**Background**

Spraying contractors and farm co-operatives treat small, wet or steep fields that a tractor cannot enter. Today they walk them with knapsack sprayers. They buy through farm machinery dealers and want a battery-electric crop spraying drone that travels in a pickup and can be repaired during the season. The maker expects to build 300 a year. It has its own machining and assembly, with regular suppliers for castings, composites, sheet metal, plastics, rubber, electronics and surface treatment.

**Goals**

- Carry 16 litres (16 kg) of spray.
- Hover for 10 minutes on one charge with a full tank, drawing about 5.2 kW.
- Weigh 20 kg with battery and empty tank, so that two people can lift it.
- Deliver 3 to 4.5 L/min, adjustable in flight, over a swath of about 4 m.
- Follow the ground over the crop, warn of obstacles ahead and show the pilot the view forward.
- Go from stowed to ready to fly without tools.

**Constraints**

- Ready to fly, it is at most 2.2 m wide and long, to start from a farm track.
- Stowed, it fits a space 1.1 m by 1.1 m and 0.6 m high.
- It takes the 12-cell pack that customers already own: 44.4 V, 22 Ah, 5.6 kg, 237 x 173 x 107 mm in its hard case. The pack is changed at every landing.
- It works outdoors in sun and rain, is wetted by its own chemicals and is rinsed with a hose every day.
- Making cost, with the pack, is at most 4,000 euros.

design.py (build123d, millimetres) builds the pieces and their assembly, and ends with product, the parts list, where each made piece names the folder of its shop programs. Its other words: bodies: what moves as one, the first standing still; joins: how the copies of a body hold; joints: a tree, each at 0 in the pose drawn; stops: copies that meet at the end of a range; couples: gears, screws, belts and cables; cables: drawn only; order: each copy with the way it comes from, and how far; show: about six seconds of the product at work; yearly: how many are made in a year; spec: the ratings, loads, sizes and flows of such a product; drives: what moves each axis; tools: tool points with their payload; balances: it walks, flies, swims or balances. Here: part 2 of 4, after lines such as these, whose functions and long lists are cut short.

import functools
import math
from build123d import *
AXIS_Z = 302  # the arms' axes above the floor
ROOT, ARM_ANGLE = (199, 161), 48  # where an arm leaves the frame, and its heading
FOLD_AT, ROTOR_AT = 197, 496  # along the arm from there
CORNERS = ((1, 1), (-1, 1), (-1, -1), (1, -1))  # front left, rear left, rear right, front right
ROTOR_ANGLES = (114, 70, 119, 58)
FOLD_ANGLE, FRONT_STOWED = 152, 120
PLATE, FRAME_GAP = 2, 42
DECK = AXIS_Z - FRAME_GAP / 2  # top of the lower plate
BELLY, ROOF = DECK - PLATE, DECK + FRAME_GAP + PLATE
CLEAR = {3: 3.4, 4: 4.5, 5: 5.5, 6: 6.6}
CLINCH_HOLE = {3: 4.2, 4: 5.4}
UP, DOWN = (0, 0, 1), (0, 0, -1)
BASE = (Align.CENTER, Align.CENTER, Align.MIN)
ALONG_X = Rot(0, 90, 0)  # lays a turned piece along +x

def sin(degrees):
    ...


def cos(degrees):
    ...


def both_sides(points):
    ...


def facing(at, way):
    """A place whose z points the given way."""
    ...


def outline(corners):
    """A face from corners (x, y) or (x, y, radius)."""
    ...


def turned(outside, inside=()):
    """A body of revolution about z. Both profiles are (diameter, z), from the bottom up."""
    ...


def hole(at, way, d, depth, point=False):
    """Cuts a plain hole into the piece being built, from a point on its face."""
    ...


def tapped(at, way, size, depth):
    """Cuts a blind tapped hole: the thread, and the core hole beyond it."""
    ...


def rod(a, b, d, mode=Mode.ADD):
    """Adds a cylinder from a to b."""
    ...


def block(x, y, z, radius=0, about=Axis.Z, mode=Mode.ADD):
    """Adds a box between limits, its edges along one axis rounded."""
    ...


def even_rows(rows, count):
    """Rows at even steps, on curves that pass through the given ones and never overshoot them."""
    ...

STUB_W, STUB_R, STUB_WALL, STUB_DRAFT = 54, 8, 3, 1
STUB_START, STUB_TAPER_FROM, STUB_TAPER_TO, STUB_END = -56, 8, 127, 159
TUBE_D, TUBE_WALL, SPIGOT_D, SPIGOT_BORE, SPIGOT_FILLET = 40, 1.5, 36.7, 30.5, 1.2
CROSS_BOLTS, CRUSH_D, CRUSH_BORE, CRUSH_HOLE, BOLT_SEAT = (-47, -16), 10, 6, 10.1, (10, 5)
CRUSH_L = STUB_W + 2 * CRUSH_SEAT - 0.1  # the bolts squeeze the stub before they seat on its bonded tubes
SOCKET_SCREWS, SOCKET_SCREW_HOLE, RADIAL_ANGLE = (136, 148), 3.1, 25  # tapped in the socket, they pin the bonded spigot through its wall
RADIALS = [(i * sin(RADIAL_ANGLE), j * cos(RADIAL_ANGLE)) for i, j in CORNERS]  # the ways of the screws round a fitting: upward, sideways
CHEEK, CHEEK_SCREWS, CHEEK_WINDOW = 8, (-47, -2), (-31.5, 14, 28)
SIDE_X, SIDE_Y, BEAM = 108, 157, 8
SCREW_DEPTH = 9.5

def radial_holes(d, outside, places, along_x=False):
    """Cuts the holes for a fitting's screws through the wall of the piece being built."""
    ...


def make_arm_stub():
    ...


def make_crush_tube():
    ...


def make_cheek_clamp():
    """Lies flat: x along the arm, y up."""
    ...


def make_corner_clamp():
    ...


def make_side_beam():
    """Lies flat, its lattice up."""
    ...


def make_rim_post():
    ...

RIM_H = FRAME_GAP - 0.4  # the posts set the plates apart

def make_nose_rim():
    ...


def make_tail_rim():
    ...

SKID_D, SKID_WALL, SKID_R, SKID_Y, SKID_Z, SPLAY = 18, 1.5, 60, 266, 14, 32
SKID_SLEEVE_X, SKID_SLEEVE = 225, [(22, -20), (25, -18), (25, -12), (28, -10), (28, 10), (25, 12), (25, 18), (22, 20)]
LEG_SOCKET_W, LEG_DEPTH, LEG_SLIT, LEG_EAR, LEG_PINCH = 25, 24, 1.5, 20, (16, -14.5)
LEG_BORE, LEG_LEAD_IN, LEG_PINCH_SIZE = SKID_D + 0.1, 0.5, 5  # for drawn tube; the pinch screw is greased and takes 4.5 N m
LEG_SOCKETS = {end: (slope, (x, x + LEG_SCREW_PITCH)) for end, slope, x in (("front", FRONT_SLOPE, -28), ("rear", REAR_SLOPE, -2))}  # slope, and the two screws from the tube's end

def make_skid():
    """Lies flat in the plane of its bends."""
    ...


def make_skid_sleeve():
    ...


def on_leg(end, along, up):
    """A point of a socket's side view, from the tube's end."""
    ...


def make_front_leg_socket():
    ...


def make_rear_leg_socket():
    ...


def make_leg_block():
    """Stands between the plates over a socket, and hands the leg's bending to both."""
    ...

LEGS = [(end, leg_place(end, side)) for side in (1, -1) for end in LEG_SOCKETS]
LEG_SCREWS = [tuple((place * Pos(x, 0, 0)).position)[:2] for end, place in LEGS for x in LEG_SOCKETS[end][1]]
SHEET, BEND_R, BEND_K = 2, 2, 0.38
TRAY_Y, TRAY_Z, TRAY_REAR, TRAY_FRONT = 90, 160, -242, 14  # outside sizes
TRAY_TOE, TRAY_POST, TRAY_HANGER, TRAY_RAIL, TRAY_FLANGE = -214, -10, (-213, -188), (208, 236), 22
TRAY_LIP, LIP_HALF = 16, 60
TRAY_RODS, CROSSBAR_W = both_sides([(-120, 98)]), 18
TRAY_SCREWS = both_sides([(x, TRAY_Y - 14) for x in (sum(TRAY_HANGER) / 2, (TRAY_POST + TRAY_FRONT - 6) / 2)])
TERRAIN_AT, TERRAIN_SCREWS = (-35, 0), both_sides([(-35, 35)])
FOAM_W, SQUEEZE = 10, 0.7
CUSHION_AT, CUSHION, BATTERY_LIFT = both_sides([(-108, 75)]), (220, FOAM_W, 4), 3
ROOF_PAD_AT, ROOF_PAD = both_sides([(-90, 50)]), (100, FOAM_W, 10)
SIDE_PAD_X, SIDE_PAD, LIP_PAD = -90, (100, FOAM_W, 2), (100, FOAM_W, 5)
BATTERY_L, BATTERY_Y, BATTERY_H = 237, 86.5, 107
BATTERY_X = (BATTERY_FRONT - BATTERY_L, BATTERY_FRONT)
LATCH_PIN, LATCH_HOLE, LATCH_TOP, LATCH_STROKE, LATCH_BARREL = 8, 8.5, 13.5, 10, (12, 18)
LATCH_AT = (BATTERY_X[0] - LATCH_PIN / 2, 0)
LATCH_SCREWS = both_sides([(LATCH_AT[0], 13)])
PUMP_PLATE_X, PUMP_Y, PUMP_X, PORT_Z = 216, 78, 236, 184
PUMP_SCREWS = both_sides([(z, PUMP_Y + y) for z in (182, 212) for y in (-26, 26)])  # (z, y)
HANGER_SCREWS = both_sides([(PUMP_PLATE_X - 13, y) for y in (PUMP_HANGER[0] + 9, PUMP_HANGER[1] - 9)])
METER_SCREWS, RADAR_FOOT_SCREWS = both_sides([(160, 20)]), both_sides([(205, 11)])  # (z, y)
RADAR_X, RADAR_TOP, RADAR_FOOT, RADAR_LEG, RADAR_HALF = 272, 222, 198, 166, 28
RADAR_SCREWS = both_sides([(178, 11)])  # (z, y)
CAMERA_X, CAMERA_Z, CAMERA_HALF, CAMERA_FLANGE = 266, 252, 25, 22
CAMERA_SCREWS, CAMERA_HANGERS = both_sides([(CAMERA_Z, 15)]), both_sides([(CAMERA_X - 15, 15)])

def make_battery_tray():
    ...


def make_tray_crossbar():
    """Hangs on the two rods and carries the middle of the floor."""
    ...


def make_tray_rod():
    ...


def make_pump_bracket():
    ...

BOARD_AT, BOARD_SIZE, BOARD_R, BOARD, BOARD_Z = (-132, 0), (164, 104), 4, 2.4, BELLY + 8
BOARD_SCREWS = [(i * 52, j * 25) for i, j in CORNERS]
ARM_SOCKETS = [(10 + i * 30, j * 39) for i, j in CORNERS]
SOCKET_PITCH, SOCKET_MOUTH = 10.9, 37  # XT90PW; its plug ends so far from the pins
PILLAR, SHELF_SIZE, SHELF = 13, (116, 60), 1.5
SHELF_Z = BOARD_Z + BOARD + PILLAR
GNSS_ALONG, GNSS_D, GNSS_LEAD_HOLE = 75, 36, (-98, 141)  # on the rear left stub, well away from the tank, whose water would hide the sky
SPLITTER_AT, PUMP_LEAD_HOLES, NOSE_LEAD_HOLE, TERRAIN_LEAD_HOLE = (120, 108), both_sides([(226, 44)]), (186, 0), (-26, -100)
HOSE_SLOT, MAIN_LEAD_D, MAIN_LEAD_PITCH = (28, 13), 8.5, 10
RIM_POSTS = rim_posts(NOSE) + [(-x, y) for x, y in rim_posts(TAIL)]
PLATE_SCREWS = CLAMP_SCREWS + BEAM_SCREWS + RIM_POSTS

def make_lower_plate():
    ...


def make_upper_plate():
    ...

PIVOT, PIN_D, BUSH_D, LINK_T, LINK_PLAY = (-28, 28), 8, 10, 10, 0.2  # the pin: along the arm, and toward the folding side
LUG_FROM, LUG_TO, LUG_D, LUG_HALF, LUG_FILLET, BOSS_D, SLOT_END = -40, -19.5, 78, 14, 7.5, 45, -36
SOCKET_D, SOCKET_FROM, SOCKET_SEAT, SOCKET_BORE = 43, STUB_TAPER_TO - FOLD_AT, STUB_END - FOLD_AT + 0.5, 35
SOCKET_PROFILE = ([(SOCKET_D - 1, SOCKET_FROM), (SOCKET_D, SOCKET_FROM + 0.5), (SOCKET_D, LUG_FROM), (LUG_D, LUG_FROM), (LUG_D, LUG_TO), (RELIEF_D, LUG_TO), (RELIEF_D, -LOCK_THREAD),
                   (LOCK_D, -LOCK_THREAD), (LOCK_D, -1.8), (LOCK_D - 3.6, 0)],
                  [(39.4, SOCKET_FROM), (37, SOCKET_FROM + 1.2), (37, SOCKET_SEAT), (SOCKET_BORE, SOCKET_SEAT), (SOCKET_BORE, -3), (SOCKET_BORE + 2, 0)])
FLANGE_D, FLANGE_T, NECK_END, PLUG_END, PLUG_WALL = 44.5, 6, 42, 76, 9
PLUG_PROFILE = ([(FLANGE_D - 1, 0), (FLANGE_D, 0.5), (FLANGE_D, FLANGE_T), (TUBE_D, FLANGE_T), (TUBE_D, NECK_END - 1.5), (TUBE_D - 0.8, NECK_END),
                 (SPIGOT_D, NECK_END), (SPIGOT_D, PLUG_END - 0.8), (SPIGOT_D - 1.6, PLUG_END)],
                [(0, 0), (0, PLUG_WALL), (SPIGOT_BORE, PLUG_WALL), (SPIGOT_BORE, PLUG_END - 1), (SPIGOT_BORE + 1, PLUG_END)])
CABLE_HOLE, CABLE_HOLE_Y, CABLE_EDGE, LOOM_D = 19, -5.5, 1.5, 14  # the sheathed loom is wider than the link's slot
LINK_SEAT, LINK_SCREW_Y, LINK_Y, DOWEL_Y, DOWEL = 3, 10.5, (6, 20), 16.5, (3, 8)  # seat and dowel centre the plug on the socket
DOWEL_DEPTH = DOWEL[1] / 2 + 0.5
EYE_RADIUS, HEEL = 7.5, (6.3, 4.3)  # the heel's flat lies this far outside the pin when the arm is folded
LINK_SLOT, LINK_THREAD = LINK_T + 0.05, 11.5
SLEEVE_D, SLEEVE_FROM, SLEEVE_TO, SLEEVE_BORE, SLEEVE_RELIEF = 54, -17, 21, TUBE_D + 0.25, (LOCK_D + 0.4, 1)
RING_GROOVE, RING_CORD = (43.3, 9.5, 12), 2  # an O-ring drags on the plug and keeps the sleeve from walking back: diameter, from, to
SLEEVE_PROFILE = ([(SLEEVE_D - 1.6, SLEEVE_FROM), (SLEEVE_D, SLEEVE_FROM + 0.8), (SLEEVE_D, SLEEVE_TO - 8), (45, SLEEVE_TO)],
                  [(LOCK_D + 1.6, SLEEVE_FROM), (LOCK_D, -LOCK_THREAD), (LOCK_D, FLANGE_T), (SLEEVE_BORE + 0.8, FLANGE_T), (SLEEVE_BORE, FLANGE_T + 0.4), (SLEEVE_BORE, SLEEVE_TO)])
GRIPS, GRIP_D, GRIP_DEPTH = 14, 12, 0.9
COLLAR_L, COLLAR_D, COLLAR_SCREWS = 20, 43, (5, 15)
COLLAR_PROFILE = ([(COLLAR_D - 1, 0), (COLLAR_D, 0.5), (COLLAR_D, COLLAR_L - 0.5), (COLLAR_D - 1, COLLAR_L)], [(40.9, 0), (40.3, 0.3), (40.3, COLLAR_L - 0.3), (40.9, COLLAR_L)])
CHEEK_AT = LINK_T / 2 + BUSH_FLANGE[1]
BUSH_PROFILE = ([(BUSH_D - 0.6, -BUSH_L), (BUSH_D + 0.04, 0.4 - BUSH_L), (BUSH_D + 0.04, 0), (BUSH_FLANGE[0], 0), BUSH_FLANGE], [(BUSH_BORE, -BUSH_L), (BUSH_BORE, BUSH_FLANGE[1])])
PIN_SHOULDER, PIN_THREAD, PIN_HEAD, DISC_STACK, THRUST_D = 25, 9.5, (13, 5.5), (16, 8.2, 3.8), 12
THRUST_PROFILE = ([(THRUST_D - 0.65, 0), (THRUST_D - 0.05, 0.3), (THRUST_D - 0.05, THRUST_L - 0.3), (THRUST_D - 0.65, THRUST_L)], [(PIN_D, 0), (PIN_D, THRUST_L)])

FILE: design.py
def lug_outline():
    """The socket's round boss and its lug, seen along the arm; the lug's flanks run out past the turned rim."""
    with BuildSketch() as sketch:
        Circle(BOSS_D / 2)
        Rectangle(2 * LUG_HALF, LUG_D / 2 + 1, align=(Align.CENTER, Align.MIN))
        fillet(sketch.vertices().filter_by(lambda v: 10 < v.Y < LUG_D / 2 and abs(abs(v.X) - LUG_HALF) < 0.01), LUG_FILLET)
    return sketch.sketch.face()


def make_hinge_socket():
    with BuildPart() as socket:
        add(turned(*SOCKET_PROFILE))
        with BuildSketch(Plane.XY.offset(LUG_FROM)):
            Circle(LUG_D)
            add(lug_outline(), mode=Mode.SUBTRACT)
        extrude(amount=LUG_TO - LUG_FROM, mode=Mode.SUBTRACT)
        block((-CHEEK_AT - LINK_PLAY, CHEEK_AT), (0, LUG_D), (SLOT_END, 0), mode=Mode.SUBTRACT)
        for side, d in ((-1, THRUST_D), (1, 6)):
            hole((0, PIVOT[1], PIVOT[0]), (side, 0, 0), d, LUG_HALF)
        radial_holes(3, SOCKET_D, [x - FOLD_AT for x in SOCKET_SCREWS])
    return socket.part


def make_hinge_plug():
    with BuildPart() as plug:
        add(turned(*PLUG_PROFILE))
        add(Pos(0, CABLE_HOLE_Y) * turned([(CABLE_HOLE + 2 * CABLE_EDGE, 0), (CABLE_HOLE, CABLE_EDGE), (CABLE_HOLE, PLUG_WALL)]), mode=Mode.SUBTRACT)
        block((-LINK_SLOT / 2, LINK_SLOT / 2), (CABLE_HOLE_Y, FLANGE_D), (0, LINK_SEAT), mode=Mode.SUBTRACT)
        hole((0, LINK_SCREW_Y, 0), UP, CLEAR[5], PLUG_WALL)
        hole((0, DOWEL_Y, LINK_SEAT), UP, DOWEL[0], DOWEL_DEPTH, point=True)
        radial_holes(3, SPIGOT_D, [NECK_END + z for z in COLLAR_SCREWS])
    return plug.part


def link_outline():
    """x along the arm. The heel beside the eye meets the end of the socket's slot when the arm is folded."""
    (x, y), eye = PIVOT, EYE_RADIUS
    heel = [Vector(SLOT_END - x, out).rotate(Axis.Z, -FOLD_ANGLE) for out in HEEL]
    tip, flat_end = ((x + p.X, y + p.Y) for p in heel)
    touch = math.degrees(math.atan2(heel[1].Y, heel[1].X) + math.acos(eye / heel[1].length))
    with BuildSketch() as sketch:
        with BuildLine():
            Polyline((x - eye, y), (x - eye, LINK_Y[1] - 2), (x + 4, LINK_Y[0]), (LINK_SEAT, LINK_Y[0]), (LINK_SEAT, LINK_Y[1]), (tip[0], LINK_Y[1]), tip, flat_end, (x + eye * cos(touch), y + eye * sin(touch)))
            CenterArc(PIVOT, eye, touch, 180 - touch)
        make_face()
        for corner in ((tip[0], LINK_Y[1]), (x - eye, LINK_Y[1] - 2), (x + 4, LINK_Y[0])):
            fillet(sketch.vertices().sort_by_distance((*corner, 0))[0], 3.5)
    return sketch.sketch.face()


def make_hinge_link():
    with BuildPart() as link:
        extrude(link_outline(), LINK_T / 2, both=True)
        hole((*PIVOT, LINK_T / 2), DOWN, BUSH_D, LINK_T)
        tapped((LINK_SEAT, LINK_SCREW_Y, 0), (-1, 0, 0), 5, LINK_THREAD)
        hole((LINK_SEAT, DOWEL_Y, 0), (-1, 0, 0), DOWEL[0], DOWEL_DEPTH, point=True)
    return link.part


def make_thrust_sleeve():
    return turned(*THRUST_PROFILE)


def make_hinge_bush():
    return turned(*BUSH_PROFILE)


def make_lock_sleeve():
    with BuildPart() as sleeve:
        add(turned(*SLEEVE_PROFILE))
        for d, start, end in ((*SLEEVE_RELIEF, FLANGE_T), RING_GROOVE):
            hole((0, 0, start), UP, d, end - start)
        with PolarLocations((SLEEVE_D + GRIP_D) / 2 - GRIP_DEPTH, GRIPS):
            Cylinder(GRIP_D / 2, 4 * SLEEVE_TO, mode=Mode.SUBTRACT)
    return sleeve.part


def make_arm_collar():
    with BuildPart() as collar:
        add(turned(*COLLAR_PROFILE))
        radial_holes(CLEAR[3], COLLAR_D, COLLAR_SCREWS)
    return collar.part


# ---------------------------------------------------------------- outer arm; x runs outward from the rotor's axis
TUBE_FROM, TUBE_TO, PEG_X, PEG_D = FOLD_AT + NECK_END - ROTOR_AT, 24, (-165, -78), 20
MOUNT_X, MOUNT_R, MOUNT_BORE, WING_Y, WING_Z, PAD_Y, PAD_Z = (-38, 34), 23, TUBE_D + 0.2, 40, (20, 24), 18, -27
EAR_Y, EAR_Z, MOUNT_SLIT, PINCH_Y, PINCH_X = 31.5, 9, 2, 26.5, (-26, -2, 22)
BAND_X, BAND_SLOT, BAND_SAW, BAND_SAW_AT = (-14, 10), 2, 50, (41, -7)
MOTOR_SCREWS = [(i * 20, j * 35.5) for i, j in CORNERS]
DROP_X, DROP_D, DROP_SEAT, DROP_WALL, DROP_Z = -15, 14, 14.3, 1, (-182, -56)
HOLDER_SCREWS, HOLDER_FLANGE, HOLDER_THREAD = [(i * 19, j * 14) for i, j in CORNERS], -38, 6.5
HOLDER_PROFILE = ([(20, -96), (21, -95.5), (21, -52), (30, -52), (40, HOLDER_FLANGE), (60, HOLDER_FLANGE), (60, -35), (55, -35), (55, PAD_Z)],
                  [(DROP_SEAT + 1, -96), (DROP_SEAT, -95.5), (DROP_SEAT, DROP_Z[1]), (12, DROP_Z[1]), (12, -40), (28, -40), (36, PAD_Z)])
LAMP_X = 54
ESC_X, STRAP_X, STRAP_W, STRAP_T, STRAP_TOP, STRAP_SCREW_Z, STRAP_SLOT = (-177, -57), PEG_X, 12, 1.5, 21.5, 16, 5.4
KEY_NOTCH = 8  # the holder's flange lets a key through to the pinch screws
KEY_NOTCHES = [(x - DROP_X, PINCH_Y) for x in PINCH_X[:2]]
# The controller's sockets lie in its two pegs: supply and signal in the inner one, phases and lamp in the outer
BULLET_D, SIGNAL_D, SOCKET_Z = 7, 4, (14, 32)
SUPPLY_PLUGS, PHASE_PLUGS = both_sides([(PEG_X[0] + 2, 4.2)]), [(PEG_X[1] + 5.2 * cos(a), 5.2 * sin(a)) for a in (0, 120, 240)]
SIGNAL_PLUGS = [(PEG_X[0] - 6, 0), (PEG_X[1] + 7.2 * cos(60), 7.2 * sin(60))]
# A hollow dowel sets motor and mount upright on the tube, and the phases run down through it
LEAD_BUSH_X, LEAD_BUSH_D, LEAD_BUSH_BORE, LEAD_BUSH_SEAT, LEAD_BUSH_Z = -26.5, 15, 12.5, (18, 1.5), (15.5, 27.5)
LEAD_BUSH_PROFILE = ([(LEAD_BUSH_D - 0.9, LEAD_BUSH_Z[0]), (LEAD_BUSH_D - 0.1, LEAD_BUSH_Z[0] + 0.4), *((d, WING_Z[1] - LEAD_BUSH_SEAT[1]) for d in (LEAD_BUSH_D - 0.1, LEAD_BUSH_SEAT[0] - 0.4)),
                      *((d, WING_Z[1] - 0.1) for d in (LEAD_BUSH_SEAT[0] - 0.4, LEAD_BUSH_D - 0.1)), (LEAD_BUSH_D - 0.1, LEAD_BUSH_Z[1] - 0.4), (LEAD_BUSH_D - 0.9, LEAD_BUSH_Z[1])],
                     [(LEAD_BUSH_BORE, z) for z in LEAD_BUSH_Z])


def make_arm_tube():
    with BuildPart() as tube:
        with BuildSketch(Plane.YZ.offset(TUBE_FROM)):
            Circle(TUBE_D / 2)
            Circle(TUBE_D / 2 - TUBE_WALL, mode=Mode.SUBTRACT)
        extrude(amount=TUBE_TO - TUBE_FROM)
        radial_holes(CLEAR[3], TUBE_D, [TUBE_FROM + x for x in COLLAR_SCREWS], along_x=True)
        for x, d in (*((x, PEG_D) for x in PEG_X), (LEAD_BUSH_X, LEAD_BUSH_D)):
            hole((x, 0, 0), UP, d, TUBE_D)
    return tube.part


def mount_section():
    """The extruded section, in (y, z)."""
    with BuildSketch() as section:
        Circle(MOUNT_R)
        add(outline([(-WING_Y, WING_Z[1], 1), (-WING_Y, WING_Z[0], 1), (-14, WING_Z[0], 1.5), (-14, 0), (14, 0), (14, WING_Z[0], 1.5), (WING_Y, WING_Z[0], 1), (WING_Y, WING_Z[1], 1)]))
        add(outline([(-PAD_Y, 0), (-PAD_Y, PAD_Z, 2), (PAD_Y, PAD_Z, 2), (PAD_Y, 0)]))
        add(outline([(0, -EAR_Z), (EAR_Y, -EAR_Z, 1), (EAR_Y, EAR_Z, 1), (0, EAR_Z)]))
        Circle(MOUNT_BORE / 2, mode=Mode.SUBTRACT)
    return section.sketch.face()


def make_motor_mount():
    with BuildPart() as mount:
        extrude(Plane.YZ.offset(MOUNT_X[0]) * mount_section(), MOUNT_X[1] - MOUNT_X[0], dir=(1, 0, 0))
        block(MOUNT_X, (0, WING_Y), (-MOUNT_SLIT / 2, MOUNT_SLIT / 2), mode=Mode.SUBTRACT)
        for x, y in both_sides([(x, BAND_SAW_AT[0]) for x in BAND_X]):  # saw cuts part the clamp into three bands
            hole((x - BAND_SLOT / 2, y, BAND_SAW_AT[1]), (1, 0, 0), BAND_SAW, BAND_SLOT)
        for x in PINCH_X:
            hole((x, PINCH_Y, -EAR_Z), UP, CLEAR[4], EAR_Z)
            hole((x, PINCH_Y, 0), UP, 4, EAR_Z)
        for x, y in MOTOR_SCREWS:
            hole((x, y, WING_Z[0]), UP, CLEAR[4], WING_Z[1] - WING_Z[0])
        for x, y in HOLDER_SCREWS:
            tapped((DROP_X + x, y, PAD_Z), UP, 3, HOLDER_THREAD)
        hole((LEAD_BUSH_X, 0, 0), UP, LEAD_BUSH_D, WING_Z[1])
        hole((LEAD_BUSH_X, 0, WING_Z[1]), DOWN, *LEAD_BUSH_SEAT)
    return mount.part


def make_lead_bush():
    return turned(*LEAD_BUSH_PROFILE)


def make_drop_holder():
    with BuildPart() as holder:
        add(turned(*HOLDER_PROFILE))
        for x, y in HOLDER_SCREWS:
            hole((x, y, PAD_Z), DOWN, CLEAR[3], PAD_Z - HOLDER_FLANGE)
        for x, y in KEY_NOTCHES:
            hole((x, y, PAD_Z), DOWN, KEY_NOTCH, PAD_Z - HOLDER_FLANGE)
    return holder.part


def make_drop_tube():
    return turned([(DROP_D, z) for z in DROP_Z], [(DROP_D - 2 * DROP_WALL, z) for z in DROP_Z])


def make_controller_strap():
    r = TUBE_D / 2
    with BuildPart() as strap:
        with BuildSketch(Plane.YZ):
            Circle(r + STRAP_T)
            Rectangle(2 * (r + STRAP_T), STRAP_TOP, align=(Align.CENTER, Align.MIN))
            Circle(r, mode=Mode.SUBTRACT)
            Rectangle(2 * r, 2 * STRAP_TOP, align=(Align.CENTER, Align.MIN), mode=Mode.SUBTRACT)
        extrude(amount=STRAP_W / 2, both=True)
        with BuildSketch(Plane.XZ):  # slots let it be drawn tight
            with Locations((0, STRAP_SCREW_Z)):
                SlotOverall(STRAP_SLOT, CLEAR[3], rotation=90)
        extrude(amount=TUBE_D, both=True, mode=Mode.SUBTRACT)
    return strap.part


def make_speed_controller():
    a, b = ESC_X
    with BuildPart() as esc:
        extrude(Plane.XZ * outline([(a, 22), (b, 22), (b, 34, 3), (b - 18, 50, 3), (a + 8, 50, 3), (a, 38, 3)]), 26, both=True)
        extrude(Plane.YZ.offset(a) * outline([(-26, 22), (26, 22), (26, 41), (21, 50), (-21, 50), (-26, 41)]), b - a, mode=Mode.INTERSECT)
        for y in (-15, -9, -3, 3, 9, 15):  # cooling ribs
            block((a + 34, b), (y - 1.5, y + 1.5), (45, 51), mode=Mode.SUBTRACT)
        for x in STRAP_X:  # saddles
            block((x - 10, x + 10), (-TUBE_D / 2, TUBE_D / 2), (11, 22))
        rod((a, 0, 0), (b, 0, 0), TUBE_D, Mode.SUBTRACT)
        for x in PEG_X:
            add(Pos(x, 0) * turned([(PEG_D - 1.2, 16), (PEG_D - 0.2, 16.5), (PEG_D - 0.2, 23)]))
        for places, d in ((SUPPLY_PLUGS + PHASE_PLUGS, BULLET_D), (SIGNAL_PLUGS, SIGNAL_D)):
            for x, y in places:
                hole((x, y, SOCKET_Z[0]), UP, d, SOCKET_Z[1] - SOCKET_Z[0])
        for x, y in both_sides([(x, TUBE_D / 2) for x in STRAP_X]):
            hole((x, y, STRAP_SCREW_Z), (0, -y, 0), 3, 6)
    return esc.part


def lead_plug(d):
    return turned([(d - 1, SOCKET_Z[0]), (d, SOCKET_Z[0] + 1), (d, SOCKET_Z[1] - 0.5), (d - 1, SOCKET_Z[1])])


def make_lamp_lens():
    with BuildPart() as lens:
        with BuildSketch(Plane.XY):
            with BuildLine():
                Polyline((LAMP_X, 19), (36, 19), (36, 17), (TUBE_TO, 17), (TUBE_TO, TUBE_D / 2), (MOUNT_X[1], TUBE_D / 2), (MOUNT_X[1], 21), (LAMP_X, 21))
                CenterArc((LAMP_X, 0), 21, 0, 90)
                Line((LAMP_X + 19, 0), (LAMP_X + 21, 0))
                CenterArc((LAMP_X, 0), 19, 0, 90)
            make_face()
        revolve(axis=Axis.X)
        hole((LAMP_X - 11, 0, -22), UP, 13, 7)  # the hose leaves here
    return lens.part


def make_lamp_board():
    with BuildPart() as board:
        add(turned([(38, LAMP_X - 2), (38, LAMP_X)]))
        with Locations((0, 0, LAMP_X)):
            Cylinder(3, 4, align=BASE)
            with PolarLocations(12, 8):
                Box(5, 5, 3, align=BASE)
    return board.part


# ---------------------------------------------------------------- motor
BASE_D, BASE_RIM, BASE_FLOOR, BASE_WALL = 109, 43.5, 26.5, 1.5
BASE_PAD, TOWER_D, TOWER_FOOT_D, TOWER_TOP, STACK = (71, 92, 31), 32, 35, 65, (45, 61)  # pad: the ring for the screws, inner and outer diameter, top
BEARING = (12, 24, 6)  # 6901
BEARING_Z, SEAT_D, LIP_D = (32, 59.5), BEARING[1] - 0.015, 20.5  # the lower seat is N7, and takes the thrust
SLIDING_SEAT, PRELOAD = BEARING[1] + 0.02, (23.5, 20.5, 1.5)  # the upper ring floats on a wave spring: outside, inside, fitted height
DRAIN_D, DRAINS = 4, both_sides([(0, 49.5)])
PAD_CUT_R, PAD_CUT_W, PAD_CUTS = 38.5, 16, ((0, 40), (90, 9), (180, 40), (270, 9))  # the ring is cut away between the screws: middle and half span
BASE_PROFILE = ([(BASE_D - 5, WING_Z[1]), (BASE_D, WING_Z[1] + 2.5), (BASE_D, BASE_RIM), (TOWER_FOOT_D, BASE_RIM), (TOWER_FOOT_D, STACK[0]), (TOWER_D - 0.05, STACK[0]), (TOWER_D - 0.05, TOWER_TOP - 0.5), (TOWER_D - 1, TOWER_TOP)],
                [(BEARING[1] + 1, WING_Z[1]), (SEAT_D, WING_Z[1] + 0.5), (SEAT_D, BEARING_Z[0] + BEARING[2]), (LIP_D, BEARING_Z[0] + BEARING[2]), (LIP_D, BEARING_Z[1] - PRELOAD[2]),
                 (SLIDING_SEAT, BEARING_Z[1] - PRELOAD[2]), (SLIDING_SEAT, TOWER_TOP - 0.4), (BEARING[1] + 0.8, TOWER_TOP)])
BASE_WELL = 27
BELL_D, BELL_FROM, CROWN, CEILING, MAGNET_D = 107, 44.5, 72, 66.5, 104
BELL_PROFILE = ([(BELL_D, BELL_FROM), (BELL_D, 66.5), (BELL_D - 2, 67.5), (48, CROWN)],
                [(MAGNET_D + 0.7, BELL_FROM), (MAGNET_D + 0.1, BELL_FROM + 0.3), (MAGNET_D + 0.1, STACK[1]), (102, STACK[1]), (102, 64.8), (48, CEILING), (BEARING[0], CEILING), (BEARING[0], CROWN - 0.4), (BEARING[0] + 0.8, CROWN)])
VENTS, VENT_Z, VENT_SAW, VENT_AT = 10, (62, 64), 50, 72.5
SHAFT_HEAD = 16
SHAFT_PROFILE = [(11.2, BEARING_Z[0] + 0.3), (BEARING[0], BEARING_Z[0] + 0.7), (BEARING[0], CEILING), (BEARING[0] + 0.03, CEILING + 0.3), (BEARING[0] + 0.03, CROWN), (SHAFT_HEAD - 0.05, CROWN), (SHAFT_HEAD - 0.05, CROWN + 2.5), (SHAFT_HEAD - 1, CROWN + 3)]
RETAINER_PROFILE = ([(14.4, BEARING_Z[0] - 2.5), (15, BEARING_Z[0] - 2.2), (15, BEARING_Z[0])], [(5.3, BEARING_Z[0] - 2.5), (5.3, BEARING_Z[0])])
SPACER_PROFILE = ([(15, BEARING_Z[0] + BEARING[2]), (15, BEARING_Z[1])], [(12.2, BEARING_Z[0] + BEARING[2]), (12.2, BEARING_Z[1])])
HUB_SCREWS = [(i * 11, j * 11) for i, j in CORNERS]


def make_motor_base():
    inner, outer, top = BASE_PAD
    with BuildPart() as base:
        add(turned(*BASE_PROFILE))
        add(turned([(inner, BASE_FLOOR), (inner, top), (outer, top), (outer, BASE_WELL), (BASE_D - 2 * BASE_WALL, BASE_WELL), (BASE_D - 2 * BASE_WALL, BASE_RIM)],
                   [(TOWER_FOOT_D, BASE_FLOOR), (TOWER_FOOT_D, BASE_RIM)]), mode=Mode.SUBTRACT)
        with BuildSketch(Plane.XY.offset(BASE_FLOOR)):
            for middle, half in PAD_CUTS:
                SlotArc(Edge.make_circle(PAD_CUT_R, start_angle=middle - half, end_angle=middle + half), PAD_CUT_W)
        extrude(amount=top - BASE_FLOOR, mode=Mode.SUBTRACT)
        for x, y in MOTOR_SCREWS:
            hole((x, y, top), DOWN, 4, top - WING_Z[1])
        for x, y in DRAINS:  # air comes in, and spray drains
            hole((x, y, WING_Z[1]), UP, DRAIN_D, BASE_WELL - WING_Z[1])
        hole((LEAD_BUSH_X, 0, WING_Z[1]), UP, LEAD_BUSH_D, BASE_FLOOR - WING_Z[1])
    return base.part


def make_motor_bell():
    with BuildPart() as bell:
        add(turned(*BELL_PROFILE))
        with Locations((0, 0, VENT_Z[0])):
            with PolarLocations(VENT_AT, VENTS):
                Cylinder(VENT_SAW / 2, VENT_Z[1] - VENT_Z[0], align=BASE, mode=Mode.SUBTRACT)
        for x, y in HUB_SCREWS:
            hole((x, y, CROWN), DOWN, 4, CROWN - CEILING)
    return bell.part


def make_motor_shaft():
    with BuildPart() as shaft:
        add(turned(SHAFT_PROFILE))
        tapped((0, 0, SHAFT_PROFILE[0][1]), UP, 5, SCREW_DEPTH)
    return shaft.part


def make_shaft_retainer():
    return turned(*RETAINER_PROFILE)


def make_bearing_spacer():
    return turned(*SPACER_PROFILE)


@functools.cache
def make_stator_core():
    with BuildPart() as core:
        with BuildSketch(Plane.XY.offset(STACK[0])):
            Circle(33)
            with PolarLocations(40, 36):
                Rectangle(15.9, 3.2)
            with PolarLocations(24, 6):
                Circle(5.5, mode=Mode.SUBTRACT)
            Circle(TOWER_D / 2, mode=Mode.SUBTRACT)
        extrude(amount=STACK[1] - STACK[0])
    return core.part


def make_stator_winding():
    with BuildPart() as coils:
        low, high = STACK[0] - 2.5, STACK[1] + 2.5
        add(turned([(88, low), (91, low + 1.5), (91, high - 1.5), (88, high)], [(70, low), (67, low + 1.5), (67, high - 1.5), (70, high)]))
        add(make_stator_core(), mode=Mode.SUBTRACT)
    return coils.part


def make_magnet_ring():
    with BuildPart() as ring:
        with BuildSketch(Plane.XY.offset(STACK[0])):
            Circle(MAGNET_D / 2)
            Circle(MAGNET_D / 2 - 1.5, mode=Mode.SUBTRACT)
            with PolarLocations(49.7, 42):
                Rectangle(2.4, 6)
        extrude(amount=STACK[1] - STACK[0])
    return ring.part


def ring(outer, inner, height):
    return turned([(outer, 0), (outer, height)], [(inner, 0), (inner, height)])


# ---------------------------------------------------------------- propeller
BLADE_PIVOT, BLADE_ROOT_R, BLADE_ROOT_T, WASHER_T = 34, 11, 8, 1
HUB_PLATE, HUB_TOP_PLATE, HUB_BLOCK, HUB_CORNER, HUB_WINDOW, PIVOT_D = 6, 3, (22, 16), 4, 12.6, 8
BLADE_SPRING = (16, 8.4, 1.2)  # outside, inside, fitted height; free, it is twice as high
WASHER_FACE = BLADE_ROOT_T / 2 + WASHER_T  # from the blade's middle to the back of a friction washer
HUB_GAP = 2 * WASHER_FACE + BLADE_SPRING[2]
HUB_TOP = CROWN + HUB_PLATE + HUB_GAP
BLADE_Z = CROWN + HUB_PLATE + WASHER_FACE
BOLT_SHOULDER, BOLT_THREAD, BOLT_HEAD = 18, 9.5, (13, 2)  # a shoulder bolt stands in both plates, and its nut seats on the shoulder
BOLT_RECESS = (BOLT_HEAD[0] + 0.5, HUB_PLATE + HUB_GAP + HUB_TOP_PLATE - BOLT_SHOULDER)
HUB_LEVER = (BLADE_PIVOT - HUB_BLOCK[0] + HUB_CORNER, HUB_BLOCK[1] - HUB_CORNER)
BLADE_SWING = round(180 - math.degrees(math.asin((BLADE_ROOT_R + HUB_CORNER) / math.hypot(*HUB_LEVER)) + math.atan2(HUB_LEVER[1], HUB_LEVER[0])), 1)
# From the pivot: place, (chord, leading edge), (pitch angle, thickness)
BLADE_ROWS = [(16, (20, 10), (0, 7)), (30, (21, 10.5), (4, 7)), (54, (42, 17), (16, 7)), (85, (66, 22), (19, 7)), (120, (76, 24), (16, 6.5)), (170, (70, 23), (12.5, 5.6)),
              (240, (58, 20), (9.5, 4.6)), (320, (44, 16), (7.5, 3.4)), (380, (33, 12), (6, 2.6)), (406, (22, 5), (6, 1.8))]


def hub_outline():
    x, y = HUB_BLOCK
    end = BLADE_PIVOT + 10
    return outline([(end, -10, 9), (end, 10, 9), (x + 4, 10, 7), (x - 2, y + 1, 4), (2 - x, y + 1, 4), (-x - 4, 10, 7),
                    (-end, 10, 9), (-end, -10, 9), (-x - 4, -10, 7), (2 - x, -y - 1, 4), (x - 2, -y - 1, 4), (x + 4, -10, 7)])


def hub_block():
    return outline([(i * HUB_BLOCK[0], j * HUB_BLOCK[1], HUB_CORNER) for i, j in CORNERS])


def make_propeller_hub():
    with BuildPart() as hub:
        extrude(hub_outline(), HUB_PLATE)
        extrude(Pos(0, 0, HUB_PLATE) * hub_block(), HUB_GAP)
        for places, d in (([(0, 0)], SHAFT_HEAD), (HUB_SCREWS, CLEAR[4]), ([(BLADE_PIVOT, 0), (-BLADE_PIVOT, 0)], PIVOT_D)):
            with Locations(*places):
                Cylinder(d / 2, HUB_PLATE + HUB_GAP, align=BASE, mode=Mode.SUBTRACT)
        block((-HUB_WINDOW / 2, HUB_WINDOW / 2), (-HUB_BLOCK[1], HUB_BLOCK[1]), (HUB_PLATE, HUB_PLATE + HUB_GAP), mode=Mode.SUBTRACT)
        for side in (1, -1):
            hole((side * BLADE_PIVOT, 0, 0), UP, *BOLT_RECESS)
    return hub.part


def make_hub_plate():
    with BuildPart() as plate:
        extrude(hub_outline(), HUB_TOP_PLATE)
        for places, d in (([(0, 0)], SHAFT_HEAD), (HUB_SCREWS, CLEAR[4]), ([(BLADE_PIVOT, 0), (-BLADE_PIVOT, 0)], PIVOT_D)):
            with Locations(*places):
                Cylinder(d / 2, HUB_TOP_PLATE, align=BASE, mode=Mode.SUBTRACT)
    return plate.part


def aerofoil(x, plan, side):
    (chord, lead), (pitch, thickness) = plan, side
    camber, points = 0.035 * chord * math.tanh((x - BLADE_ROWS[0][0]) / 60), []
    for angle in range(0, 361, 30):
        along = (1 - cos(angle)) / 2
        height = thickness / 2 * sin(angle) * (1 - 0.7 * along) / 0.73 + 4 * camber * along * (1 - along)
        y = lead - along * chord
        points.append(Vector(x, y * cos(pitch) - height * sin(pitch), y * sin(pitch) + height * cos(pitch)))
    return Wire([Edge.make_spline(half, parameters=list(range(7))) for half in (points[:7], points[6:])])


@functools.cache
def make_left_turning_blade():
    with BuildPart() as blade:
        with BuildSketch():
            Circle(BLADE_ROOT_R)
            Rectangle(22, 2 * BLADE_ROOT_R, align=(Align.MIN, Align.CENTER))
            Circle(PIVOT_D / 2 + 0.05, mode=Mode.SUBTRACT)
        extrude(amount=BLADE_ROOT_T / 2, both=True)
        add(Solid.make_loft([aerofoil(*row) for row in even_rows(BLADE_ROWS, 30)]))
    return blade.part


def make_right_turning_blade():
    with BuildPart() as blade:
        add(make_left_turning_blade())
        mirror(about=Plane.XZ, mode=Mode.REPLACE)
    return blade.part


# ---------------------------------------------------------------- bought units
FORK_Z, FORK_ANGLE, VALVE_Z, INLET, INLET_DEPTH = -233, 42, -194, (18, 0, -166), 12
UNION_AT, UNION_TILT, UNION_L = (38, 0, -82), 26, 32
PLUG_AT, PLUG_WAY = (-288, -142, 64), (-0.62, -0.3, -0.72)
METER_X, METER_INLET_Z, TEE_Y, ELBOW_Y = 244, 126, 20, 134
SPLITTER_Z, EAR = 251, 2.5
MAIN_PLUG_SIZE, MAIN_PLUG_ENDS = (34, 17), (-10, 22, 38)  # the boot's end, the joint, and the end of the battery's half


def make_nozzle_body():
    with BuildPart() as body:
        add(turned([(16, FORK_Z - 4), (18, FORK_Z + 2), (18, -174), (20, -174), (20, -167)], [(0, FORK_Z - 4), (0, DROP_Z[0]), (DROP_SEAT, DROP_Z[0]), (DROP_SEAT, -167)]))
        with BuildSketch(Plane.XY.offset(FORK_Z + 2)):  # swivel nut
            RegularPolygon(14.5, 8)
        extrude(amount=16)
        add(Pos(0, 0, VALVE_Z) * ALONG_X * turned([(17, 4), (17, 13), (29, 13), (29, 27), (16, 29), (15, 40)]))  # anti-drip valve
        with Locations(Pos(20, 0, VALVE_Z) * ALONG_X):
            with PolarLocations(15, 6, start_angle=30):
                Box(4, 4, 13)
        rod((INLET[0], 0, VALVE_Z), INLET, 13)  # push-in port for the hose
        hole(INLET, DOWN, 8, INLET_DEPTH)
        ends = [(0, side * 32 * sin(FORK_ANGLE), FORK_Z - 32 * cos(FORK_ANGLE)) for side in (1, -1)]
        for end in ends:
            rod((0, 0, FORK_Z), end, 15)
        for a, b in [(INLET, (INLET[0], 0, VALVE_Z - 3)), ((INLET[0] + 3, 0, VALVE_Z), (-3, 0, VALVE_Z)), ((0, 0, VALVE_Z + 3), (0, 0, FORK_Z - 2))]:
            rod(a, b, 4, Mode.SUBTRACT)
        for end in ends:
            rod((0, 0, FORK_Z), end, 3.5, Mode.SUBTRACT)
    return body.part


def make_nozzle_cap():
    with BuildPart() as cap:
        add(turned([(25, 22), (26, 24), (26, 34), (20, 42)], [(15, 22), (15, 34), (11, 34), (11, 42)]))
        with Locations((0, 0, 30)):
            with PolarLocations(13.5, 2, start_angle=90):
                Box(6, 4, 14)
            with PolarLocations(13, 4, start_angle=45):
                Box(2.4, 3, 10)
    return cap.part


def make_nozzle_tip():
    with BuildPart() as tip:
        add(turned([(15, 32), (15, 34), (11, 34), (11, 45), (9, 48)], [(3.5, 32), (3.5, 44), (1, 46), (1, 48)]))
        with Locations((0, 0, 48)):
            Box(12, 1.2, 3, mode=Mode.SUBTRACT)  # the fan lies square to the fork's plane
    return tip.part


def make_hose_union():
    half = UNION_L / 2
    return turned([(13, 3 - half), (13, -3), (11, -2), (11, 2), (13, 3), (13, half - 3)], [(8, 3 - half), (8, half - 3)])


def make_union_ring():
    return turned([(10, 0), (10, 1), (14, 1), (14, 3.5)], [(8, 0), (8, 3.5)])


def make_hose_splitter():
    with BuildPart() as fitting:
        extrude(Plane.XZ * outline([(-14, 16), (-14, -2, 3), (-7, -9), (-7, -20), (7, -20), (7, -9), (14, -2, 3), (14, 16)]), 7, both=True)
        for a, b in (((7, 0, 16), (7, 0, -2)), ((-7, 0, 16), (-7, 0, -2)), ((0, 0, -20), (0, 0, 1))):
            rod(a, b, 8, Mode.SUBTRACT)
    return fitting.part


def make_hose_elbow():
    """Its stem points to -y, its mouth to -x."""
    with BuildPart() as elbow:
        rod((0, -16, 0), (0, 7, 0), 14)
        rod((-22, 0, 0), (0, 0, 0), 13)
        rod((0, -16, 0), (0, 4.5, 0), 9, Mode.SUBTRACT)
        rod((-22, 0, 0), (0, 0, 0), 8, Mode.SUBTRACT)
    return elbow.part


def make_pump_coupling():
    return turned([(14, -15), (14, -6), (12, -5), (12, 5), (14, 6), (14, 15)], [(9, -15), (9, -5), (6, -5), (6, 5), (9, 5), (9, 15)])


def make_pump_case():
    """About its shaft; the foot lies toward -x."""
    back = PUMP_PLATE_X - PUMP_X
    with BuildPart() as pump:
        add(turned([(38, 220), (38, 258), (34, 262)]))
        block((back + 2, 30), (-22, 22), (174, 222), 4, Axis.X)
        block((back, back + 6), (-31, 31), (176, 218), 3, Axis.X)
        block((-10, 24), (-17, 17), (158, 174), 3)  # pressure switch
        rod((8, 0, 153), (8, 0, 158), 5)
        block((30, 33), (-7, 7), (186, 214), 5, Axis.X)
        for y, z in ((-18, 218), (18, 218), (-18, 199), (18, 199), (-18, 179), (18, 179), (0, 179)):
            rod((30, y, z), (32.5, y, z), 5.5)
        rod((METER_X - PUMP_X, -48, PORT_Z), (METER_X - PUMP_X, 48, PORT_Z), 9)
        rod((METER_X - PUMP_X, -48, PORT_Z), (METER_X - PUMP_X, 48, PORT_Z), 6, Mode.SUBTRACT)
        add(turned([(8.1, 194), (8.1, 200), (22, 200), (22, 212), (8.1, 212), (8.1, 226), (25, 226), (25, 252), (8.1, 252), (8.1, 257), (2, 257), (2, 262)]), mode=Mode.SUBTRACT)
        for z, y in PUMP_SCREWS[:4]:
            hole((back, y - PUMP_Y, z), (1, 0, 0), 4, 6)
    return pump.part


def make_pump_shaft():
    with BuildPart() as shaft:
        add(turned([(8, 194.1), (8, 227), (24, 227), (24, 251), (8, 251), (8, 256.9)]))
        rod((1.5, 0, 202), (1.5, 0, 210), 17)  # eccentric
    return shaft.part


def make_flow_meter():
    with BuildPart() as meter:
        block((PUMP_PLATE_X, PUMP_PLATE_X + 6), (-25, 25), (153, 167), 3, Axis.X)
        rod((PUMP_PLATE_X + 2, 0, 159), (METER_X + 14, 0, 159), 28)
        add(Pos(METER_X, 0) * turned([(7.5, METER_INLET_Z), (9, METER_INLET_Z + 3), (8, METER_INLET_Z + 3), (8, 140), (12, 140), (12, PORT_Z)]))
        for reach, d, mode in ((8, 13, Mode.ADD), (TEE_Y, 9, Mode.ADD), (TEE_Y, 6, Mode.SUBTRACT)):  # its outlet is a tee
            rod((METER_X, -reach, PORT_Z), (METER_X, reach, PORT_Z), d, mode)
        rod((METER_X, 0, METER_INLET_Z), (METER_X, 0, PORT_Z), 6, Mode.SUBTRACT)
        for z, y in METER_SCREWS:
            hole((PUMP_PLATE_X, y, z), (1, 0, 0), 3, 6)
    return meter.part


def make_obstacle_radar():
    with BuildPart() as radar:
        extrude(Plane.XZ * outline([(RADAR_X, 145), (307, 145, 3), (287, 211, 3), (RADAR_X, 211)]), 33, both=True)
        fillet([e for e in radar.edges() if abs(e.center().Y) > 32 and e.center().X > RADAR_X + 1], 2)
        for z, y in RADAR_SCREWS:
            hole((RADAR_X, y, z), (1, 0, 0), 3, 6)
    return radar.part


def make_terrain_radar():
    x = TERRAIN_AT[0]
    with BuildPart() as radar:
        block((x - 31, x + 31), (-30, 30), (TRAY_Z - 17, TRAY_Z), 5)
        block((x - 7, x + 7), (-41, 41), (TRAY_Z - EAR, TRAY_Z), 3)
        for x, y in TERRAIN_SCREWS:
            hole((x, y, TRAY_Z), DOWN, CLEAR[3], EAR)
    return radar.part


def make_camera():
    with BuildPart() as camera:
        with BuildSketch(Plane.YZ.offset(CAMERA_X).shift_origin((CAMERA_X, 0, CAMERA_Z))):
            SlotOverall(102, 38)
        extrude(amount=25)
        fillet(camera.faces().sort_by(Axis.X)[-1].edges(), 4)
        add(Pos(CAMERA_X + 25, 0, CAMERA_Z) * ALONG_X * turned([(19, 0), (17, 9)], [(0, 0), (0, 7), (12, 7), (13, 9)]))
        for y in (34, -34):
            hole((CAMERA_X + 25, y, CAMERA_Z), (-1, 0, 0), 19, 2)
        for z, y in CAMERA_SCREWS:
            hole((CAMERA_X, y, z), (1, 0, 0), 3, 6)
    return camera.part


def make_head_lamp():
    return turned([(19, 0), (19, 2.5), (13, 4.5)])


def make_battery():
    low = TRAY_Z + SHEET + BATTERY_LIFT
    with BuildPart() as pack:
        block(BATTERY_X, (-BATTERY_Y, BATTERY_Y), (low, low + BATTERY_H), 6, Axis.X)
        chamfer(pack.faces().sort_by(Axis.X)[-1].edges(), 2.5)
        block((BATTERY_X[0] - 14, BATTERY_X[0]), (-30, 50), (low + 50, low + 62), 4)  # handle
        block((BATTERY_X[0] - 8, BATTERY_X[0]), (-22, 42), (low + 50, low + 62), mode=Mode.SUBTRACT)
    return pack.part


def make_latch_body():
    """A flanged index plunger."""
    d, long = LATCH_BARREL
    with BuildPart() as body:
        block((-8, 8), (-18, 18), (-EAR, 0), 6)
        rod((0, 0, -long), (0, 0, 0), d)
        hole((0, 0, 0), DOWN, LATCH_PIN + 0.1, long)
        for _, y in LATCH_SCREWS:
            hole((0, y, 0), DOWN, CLEAR[3], EAR)
    return body.part


def make_latch_pin():
    d, long = LATCH_BARREL
    return turned([(19, -long - 11), (20, -long - 10), (20, -long - 6), (19, -long - 5), (d, -long - 5), (d, -long), (LATCH_PIN, -long), (LATCH_PIN, LATCH_TOP - 1), (LATCH_PIN - 2, LATCH_TOP)])


def foam_strip(size):
    with BuildPart() as strip:
        Box(*size, align=BASE)
    return strip.part


def plug_half(start, end):
    with BuildPart() as plug:
        with BuildSketch(Plane.XY.offset(start)):
            RectangleRounded(*MAIN_PLUG_SIZE, 4)
        extrude(amount=end - start)
    return plug.part


def make_main_plug():
    return plug_half(0, MAIN_PLUG_ENDS[1])


def make_plug_boot():
    with BuildPart() as boot:
        for z, size in ((MAIN_PLUG_ENDS[0], (21, 11)), (0, [side - 2 for side in MAIN_PLUG_SIZE])):
            with BuildSketch(Plane.XY.offset(z)):
                RectangleRounded(*size, 4)
        loft()
    return boot.part


def make_battery_plug():
    return plug_half(*MAIN_PLUG_ENDS[1:])


def make_arm_plug():
    """An XT90 socket at the board's edge with its plug in it; y points outward."""
    with BuildPart() as plug:
        block((-10.4, 10.4), (-2.5, SOCKET_MOUTH), (0, 10.3), 2, Axis.Y)
    return plug.part


def make_aerial():
    """A quarter-wave stub; the plate is its ground."""
    return turned([(5, -32), (7, -31), (8, -4), (10, -4), (10, 0), (6, 0), (6, 7.5), (5, 8)])


def boxed(length, width, height):
    with BuildPart() as box:
        block((-length / 2, length / 2), (-width / 2, width / 2), (0, height), 4)
        chamfer(box.faces().sort_by(Axis.Z)[-1].edges(), min(1.5, height / 8))
    return box.part


def make_satellite_receiver():
    return turned([(GNSS_D, 0), (GNSS_D, 7), (GNSS_D - 5, 10)])


def grommet(d, holes=()):
    """With holes, given as (x, diameter), it grips its leads."""
    rim, high = d + 4, 1.5
    with BuildPart() as piece:
        add(turned([(rim, -high), (rim, 0), (d, 0), (d, PLATE), (rim, PLATE), (rim, PLATE + high)]))
        for x, bore in holes or [(0, d - 2.6)]:
            hole((x, 0, -high), UP, bore, PLATE + 2 * high)
    return piece.part


def make_loom_grommet():
    """Grips the loom in the plug, so that folding draws it out of the stub and unfolding pushes it back."""
    return turned([(CABLE_HOLE, CABLE_EDGE + 1.5), (CABLE_HOLE, PLUG_WALL), (CABLE_HOLE + 0.4, PLUG_WALL), (CABLE_HOLE + 0.4, PLUG_WALL + 2)], [(LOOM_D + 2, CABLE_EDGE + 1.5), (LOOM_D, CABLE_EDGE + 3), (LOOM_D, PLUG_WALL + 2)])

def make_hose_grommet():
    with BuildPart() as piece:
        for lip, low, high in ((2, -1.5, 0), (0, 0, PLATE), (2, PLATE, PLATE + 1.5)):
            with BuildSketch(Plane.XY.offset(low)):
                SlotOverall(*(size + 2 * lip for size in HOSE_SLOT))
                with Locations((7, 0), (-7, 0)):
                    Circle(4, mode=Mode.SUBTRACT)
            extrude(amount=high - low)
    return piece.part


# ---------------------------------------------------------------- standard parts
CAP_HEADS = {3: (5.5, 3, 2.5), 4: (7, 4, 3), 5: (8.5, 5, 4)}
BUTTON_HEADS = {3: (5.7, 1.65, 2), 4: (7.6, 2.2, 2.5), 5: (9.5, 2.75, 3), 6: (10.5, 3.3, 4)}


@functools.cache
def screw(name):
    size, length = (int(n) for n in name.split(" M")[1].split("x"))
    button = name.startswith("ISO7380")
    d, high, key = (BUTTON_HEADS if button else CAP_HEADS)[size]
    crown = [(d, 0.15 * high), (0.85 * d, 0.55 * high), (1.25 * key, high)] if button else [(d, 0.9 * high), (0.9 * d, high)]
    with BuildPart() as piece:
        add(turned([(0.8 * size, -length), (size, 0.1 * size - length), (size, 0), (d, 0), *crown]))
        with BuildSketch(Plane.XY.offset(high)):
            RegularPolygon(key / 2, 6, major_radius=False)
        extrude(amount=-0.55 * high, mode=Mode.SUBTRACT)
    return piece.part


def shoulder_screw(shoulder, thread, head):
    """8 mm with M6; z = 0 is under the head."""
    d, high = head
    with BuildPart() as piece:
        add(turned([(5, -shoulder - thread), (6, 0.5 - shoulder - thread), (6, -shoulder), (PIN_D - 0.03, -shoulder), (PIN_D - 0.03, 0), (d, 0), (d, high - 0.5), (d - 1, high)]))
        with BuildSketch(Plane.XY.offset(high)):
            RegularPolygon(2, 6, major_radius=False)
        extrude(amount=-3, mode=Mode.SUBTRACT)
    return piece.part


def hexagon_nut(high, collar=0):
    """M6; with a collar, a lock nut."""
    with BuildPart() as nut:
        with BuildSketch():
            RegularPolygon(5, 6, major_radius=False)
        extrude(amount=high)
        if collar:
            add(turned([(9.4, high), (8, high + collar)]))
        hole((0, 0, 0), UP, 6, high + collar)
    return nut.part


def make_sleeve_ring():
    with BuildPart() as ring:
        Torus((TUBE_D + RING_CORD) / 2, RING_CORD / 2)
    return ring.part


def clinch_nut(size, d, high):
    return turned([(CLINCH_HOLE[size], -0.9), (CLINCH_HOLE[size], 0), (d, 0), (d, high)], [(size, -0.9), (size, high)])


def make_pillar():
    with BuildPart() as pillar:
        with BuildSketch():
            RegularPolygon(2.75, 6, major_radius=False)
        extrude(amount=PILLAR)
        rod((0, 0, -7), (0, 0, 0), 3)
        hole((0, 0, PILLAR), DOWN, 3, 7)
    return pillar.part


# ---------------------------------------------------------------- places
NAMES = ("front left", "rear left", "rear right", "front right")
HANDS = [i * j for i, j in CORNERS]  # 1: the arm folds to its own left, and its rotor turns clockwise
ARMS = [Plane((i * ROOT[0], j * ROOT[1], AXIS_Z), x_dir=(i * cos(ARM_ANGLE), j * sin(ARM_ANGLE), 0)).location for i, j in CORNERS]
ROOTS = [arm * Rot(0 if hand > 0 else 180, 0, 0) for arm, hand in zip(ARMS, HANDS)]
FOLDS = [root * Pos(FOLD_AT, 0, 0) for root in ROOTS]
FITTINGS = [fold * Plane((0, 0, 0), x_dir=DOWN, z_dir=(1, 0, 0)).location for fold in FOLDS]
PINS = [fold * Pos(*PIVOT, 0) for fold in FOLDS]
MOTORS = [arm * Pos(ROTOR_AT, 0, 0) for arm in ARMS]
ROTORS = [Pos(motor.position) * Rot(0, 0, angle) for motor, angle in zip(MOTORS, ROTOR_ANGLES)]
BLADES = [rotor * Rot(0, 0, turn) * Pos(BLADE_PIVOT, 0, BLADE_Z) for rotor in ROTORS for turn in (0, 180)]
DROPS = [motor * Pos(DROP_X, 0, 0) for motor in MOTORS]
NOZZLES = [Pos(drop.position) * Rot(0, 0, 90 - 90 * i) for drop, (i, _) in zip(DROPS, CORNERS)]
JETS = [nozzle * Pos(0, 0, FORK_Z) * Rot(180 + side * FORK_ANGLE, 0, 0) for nozzle in NOZZLES for side in (1, -1)]
UNIONS = [motor * Pos(UNION_AT) * Rot(0, UNION_TILT, 0) for motor in MOTORS]
SKIDS = [Pos(0, side * SKID_Y, SKID_Z) * Rot(90 + side * SPLAY, 0, 0) for side in (1, -1)]
PUMPS = [Pos(PUMP_X, side * PUMP_Y, 0) for side in (1, -1)]
ELBOWS = [Pos(METER_X, side * ELBOW_Y, PORT_Z) * Rot(90 - 90 * side, 0, 0) for side in (1, -1)]
SPLITTERS = [Pos(x, y, SPLITTER_Z) for x, y in both_sides([SPLITTER_AT])]
PLUG = facing(PLUG_AT, PLUG_WAY)
ON_BOARD = Pos(*BOARD_AT, BOARD_Z + BOARD)
ARM_PLUGS = [ON_BOARD * Pos(x, y, 0) * Rot(0, 0, 0 if y > 0 else 180) for x, y in ARM_SOCKETS]
BOARD_POSTS = [(BOARD_AT[0] + x, y) for x, y in BOARD_SCREWS]
PAD, CONTROLLER = 2, (72, 48, 16)
STUB_SLOPE = (FRAME_GAP - TUBE_D) / 2 / (STUB_TAPER_TO - STUB_TAPER_FROM)
GNSS = ARMS[1] * Location((GNSS_ALONG, 0, FRAME_GAP / 2 - STUB_SLOPE * (GNSS_ALONG - STUB_TAPER_FROM)), (0, math.degrees(math.atan(STUB_SLOPE)), 0))
LATCH = Pos(*LATCH_AT, TRAY_Z)
STRAPS = [motor * Pos(x, 0, 0) for motor in MOTORS for x in STRAP_X]


def level(points, z, way=UP):
    return [facing((x, y, z), way) for x, y in points]


def upright(points, x):
    """Places on a plate that stands across the frame; heads point to the rear."""
    return [facing((x, y, z), (-1, 0, 0)) for z, y in points]


def each(places, inner):
    return [place * one for place in places for one in inner]


def across(radius, z):
    return [facing((0, side * radius, z), (0, side, 0)) for side in (1, -1)]


def radial(d, places):
    """The screws round a fitting, in the order of RADIALS."""
    return [facing((up * d / 2, side * d / 2, z), (up, side, 0)) for up, side in RADIALS for z in places]


def at(place, x=0, y=0, z=0):
    return [round(v, 3) for v in (place * Pos(x, y, z)).position]


def way(place, x=0, y=0, z=0):
    return [round(v, 5) for v in (place * Pos(x, y, z)).position - place.position]


# Socket and collar screws are set in their joint's glue; cross bolts, tank and pinch screws keep their tension by a long grip or a springy clamp
SCREWS = {"Plate screw, thread lock": "ISO7380 M4x10", "Cross bolt": "ISO4762 M5x65", "Socket screw": "ISO7380 M3x6", "Leg screw, thread lock": "ISO7380 M5x55", "Leg pinch screw": f"ISO4762 M{LEG_PINCH_SIZE}x{LEG_SOCKET_W}",
          "Hanger screw, thread lock": "ISO7380 M4x6", "Pump screw, thread lock": "ISO7380 M4x8", "Small screw, nylon patch": "ISO7380 M3x6", "Tank screw": "ISO4762 M5x55", "Link screw, thread lock": "ISO4762 M5x16",
          "Collar screw": "ISO7380 M3x6", "Pinch screw": "ISO4762 M4x16", "Motor screw, thread lock": "ISO4762 M4x10", "Holder screw, thread lock": "ISO4762 M3x16", "Strap screw, thread lock": "ISO7380 M3x6",
          "Shaft screw, thread lock": "ISO7380 M5x10", "Hub screw, thread lock": "ISO7380 M4x25"}
# The small screws, in the order of their copies; they lock by a patch, since liquid thread lock cracks the ASA cases
SMALL_SCREWS = {"meter": upright(METER_SCREWS, PUMP_PLATE_X - SHEET), "radar foot": upright(RADAR_FOOT_SCREWS, PUMP_PLATE_X - SHEET), "radar": upright(RADAR_SCREWS, RADAR_X - SHEET),
                "camera": upright(CAMERA_SCREWS, CAMERA_X - SHEET), "camera bracket": level(CAMERA_HANGERS, DECK), "terrain": level(TERRAIN_SCREWS, TRAY_Z - EAR, DOWN),
                "shelf": level(BOARD_POSTS, SHELF_Z + SHELF), "latch": level(LATCH_SCREWS, TRAY_Z - EAR, DOWN)}
SMALL_NUTS = level(TERRAIN_SCREWS, TRAY_Z + SHEET) + [facing((PUMP_PLATE_X + SHEET, y, z), (1, 0, 0)) for z, y in RADAR_FOOT_SCREWS] + level(CAMERA_HANGERS, BELLY - SHEET, DOWN) + level(LATCH_SCREWS, TRAY_Z + SHEET)

if __name__ == "__main__":
    def copies(piece, places):
        return [place * piece for place in places]

    def screws(name, places):
        return copies(screw(SCREWS[name]), places)

    assembly = Compound(children=[
        Pos(0, 0, BELLY) * make_lower_plate(),  # Lower plate-1
        Pos(0, 0, ROOF - PLATE) * make_upper_plate(),  # Upper plate-1
        *copies(make_arm_stub(), ROOTS),  # Arm stub
        *copies(make_crush_tube(), each(ROOTS, [facing((x, -CRUSH_L / 2, 0), (0, 1, 0)) for x in CROSS_BOLTS])),  # Crush tube
        *copies(make_cheek_clamp(), each(ROOTS, [Pos(0, -STUB_W / 2, 0) * Rot(90, 0, 0)])),  # Cheek clamp
        *copies(make_corner_clamp(), ROOTS),  # Corner clamp
        *screws("Cross bolt", each(ROOTS, [facing((x, BOLT_SEAT[1] - STUB_W / 2 - CHEEK, 0), (0, -1, 0)) for x in CROSS_BOLTS])),  # Cross bolt
        *copies(make_side_beam(), [Pos(0, side * (SIDE_Y - BEAM), AXIS_Z) * Rot(-90 * side, 0, 0) for side in (1, -1)]),  # Side beam
        *copies(make_rim_post(), level(RIM_POSTS, DECK)),  # Rim post
        Pos(0, 0, DECK + RIM_H / 2) * make_nose_rim(),  # Nose rim-1
        Pos(0, 0, DECK + RIM_H / 2) * Rot(0, 0, 180) * make_tail_rim(),  # Tail rim-1
        *screws("Plate screw, thread lock", level(PLATE_SCREWS, BELLY, DOWN) + level(PLATE_SCREWS, ROOF) + level(TRAY_RODS, TRAY_Z - SHEET, DOWN) + level(TRAY_RODS, DECK)),  # Plate screw, thread lock
        *copies(make_skid(), SKIDS),  # Skid
        *copies(make_skid_sleeve(), each(SKIDS, [Pos(x, 0, 0) * ALONG_X for x in (SKID_SLEEVE_X, -SKID_SLEEVE_X)])),  # Skid sleeve
        *copies(make_front_leg_socket(), [place for end, place in LEGS if end == "front"]),  # Front leg socket
        *copies(make_rear_leg_socket(), [place for end, place in LEGS if end == "rear"]),  # Rear leg socket
        *screws("Leg pinch screw", [place * Pos(*on_leg(end, *LEG_PINCH), LEG_SOCKET_W / 2) for end, place in LEGS]),  # Leg pinch screw
        *copies(make_leg_block(), [place * Pos(sum(LEG_SOCKETS[end][1]) / 2, PLATE, 0) * Rot(-90, 0, 0) for end, place in LEGS]),  # Leg block
        *screws("Leg screw, thread lock", level(LEG_SCREWS, ROOF)),  # Leg screw, thread lock
        Pos(0, 0, 0) * make_battery_tray(),  # Battery tray-1
        Pos(TRAY_RODS[0][0], 0, TRAY_Z - SHEET) * make_tray_crossbar(),  # Tray crossbar-1
        *copies(make_tray_rod(), level(TRAY_RODS, TRAY_Z)),  # Tray rod
        *copies(clinch_nut(4, 7.9, 2), level(TRAY_SCREWS, BELLY - SHEET, DOWN) + level(HANGER_SCREWS, DECK)),  # Hanger nut
        *screws("Hanger screw, thread lock", level(TRAY_SCREWS, DECK) + level(HANGER_SCREWS, BELLY - SHEET, DOWN)),  # Hanger screw, thread lock
        *copies(clinch_nut(3, 6.3, 1.5), SMALL_NUTS),  # Small nut
        LATCH * make_latch_body(),  # Latch body-1
        LATCH * make_latch_pin(),  # Latch pin-1
        *copies(foam_strip(CUSHION), level(CUSHION_AT, TRAY_Z + SHEET)),  # Battery cushion
        *copies(foam_strip(ROOF_PAD), [Pos(x, y, BELLY - ROOF_PAD[2]) for x, y in ROOF_PAD_AT]),  # Top pad
        *copies(foam_strip(SIDE_PAD), [Pos(SIDE_PAD_X, side * (TRAY_Y - SHEET), sum(TRAY_RAIL) / 2) * Rot(90 * side, 0, 0) for side in (1, -1)]),  # Side pad
        Pos(TRAY_FRONT - SHEET, 0, TRAY_Z + TRAY_LIP - FOAM_W / 2) * Rot(0, -90, 90) * foam_strip(LIP_PAD),  # Front pad-1
        Pos(0, 0, 0) * make_battery(),  # Battery-1
        PLUG * make_main_plug(),  # Main plug-1
        PLUG * make_plug_boot(),  # Plug boot-1
        PLUG * make_battery_plug(),  # Battery plug-1
        Pos(0, 0, 0) * make_terrain_radar(),  # Terrain radar-1
        Pos(0, 0, 0) * make_pump_bracket(),  # Pump bracket-1
        *copies(make_pump_case(), PUMPS),  # Pump case
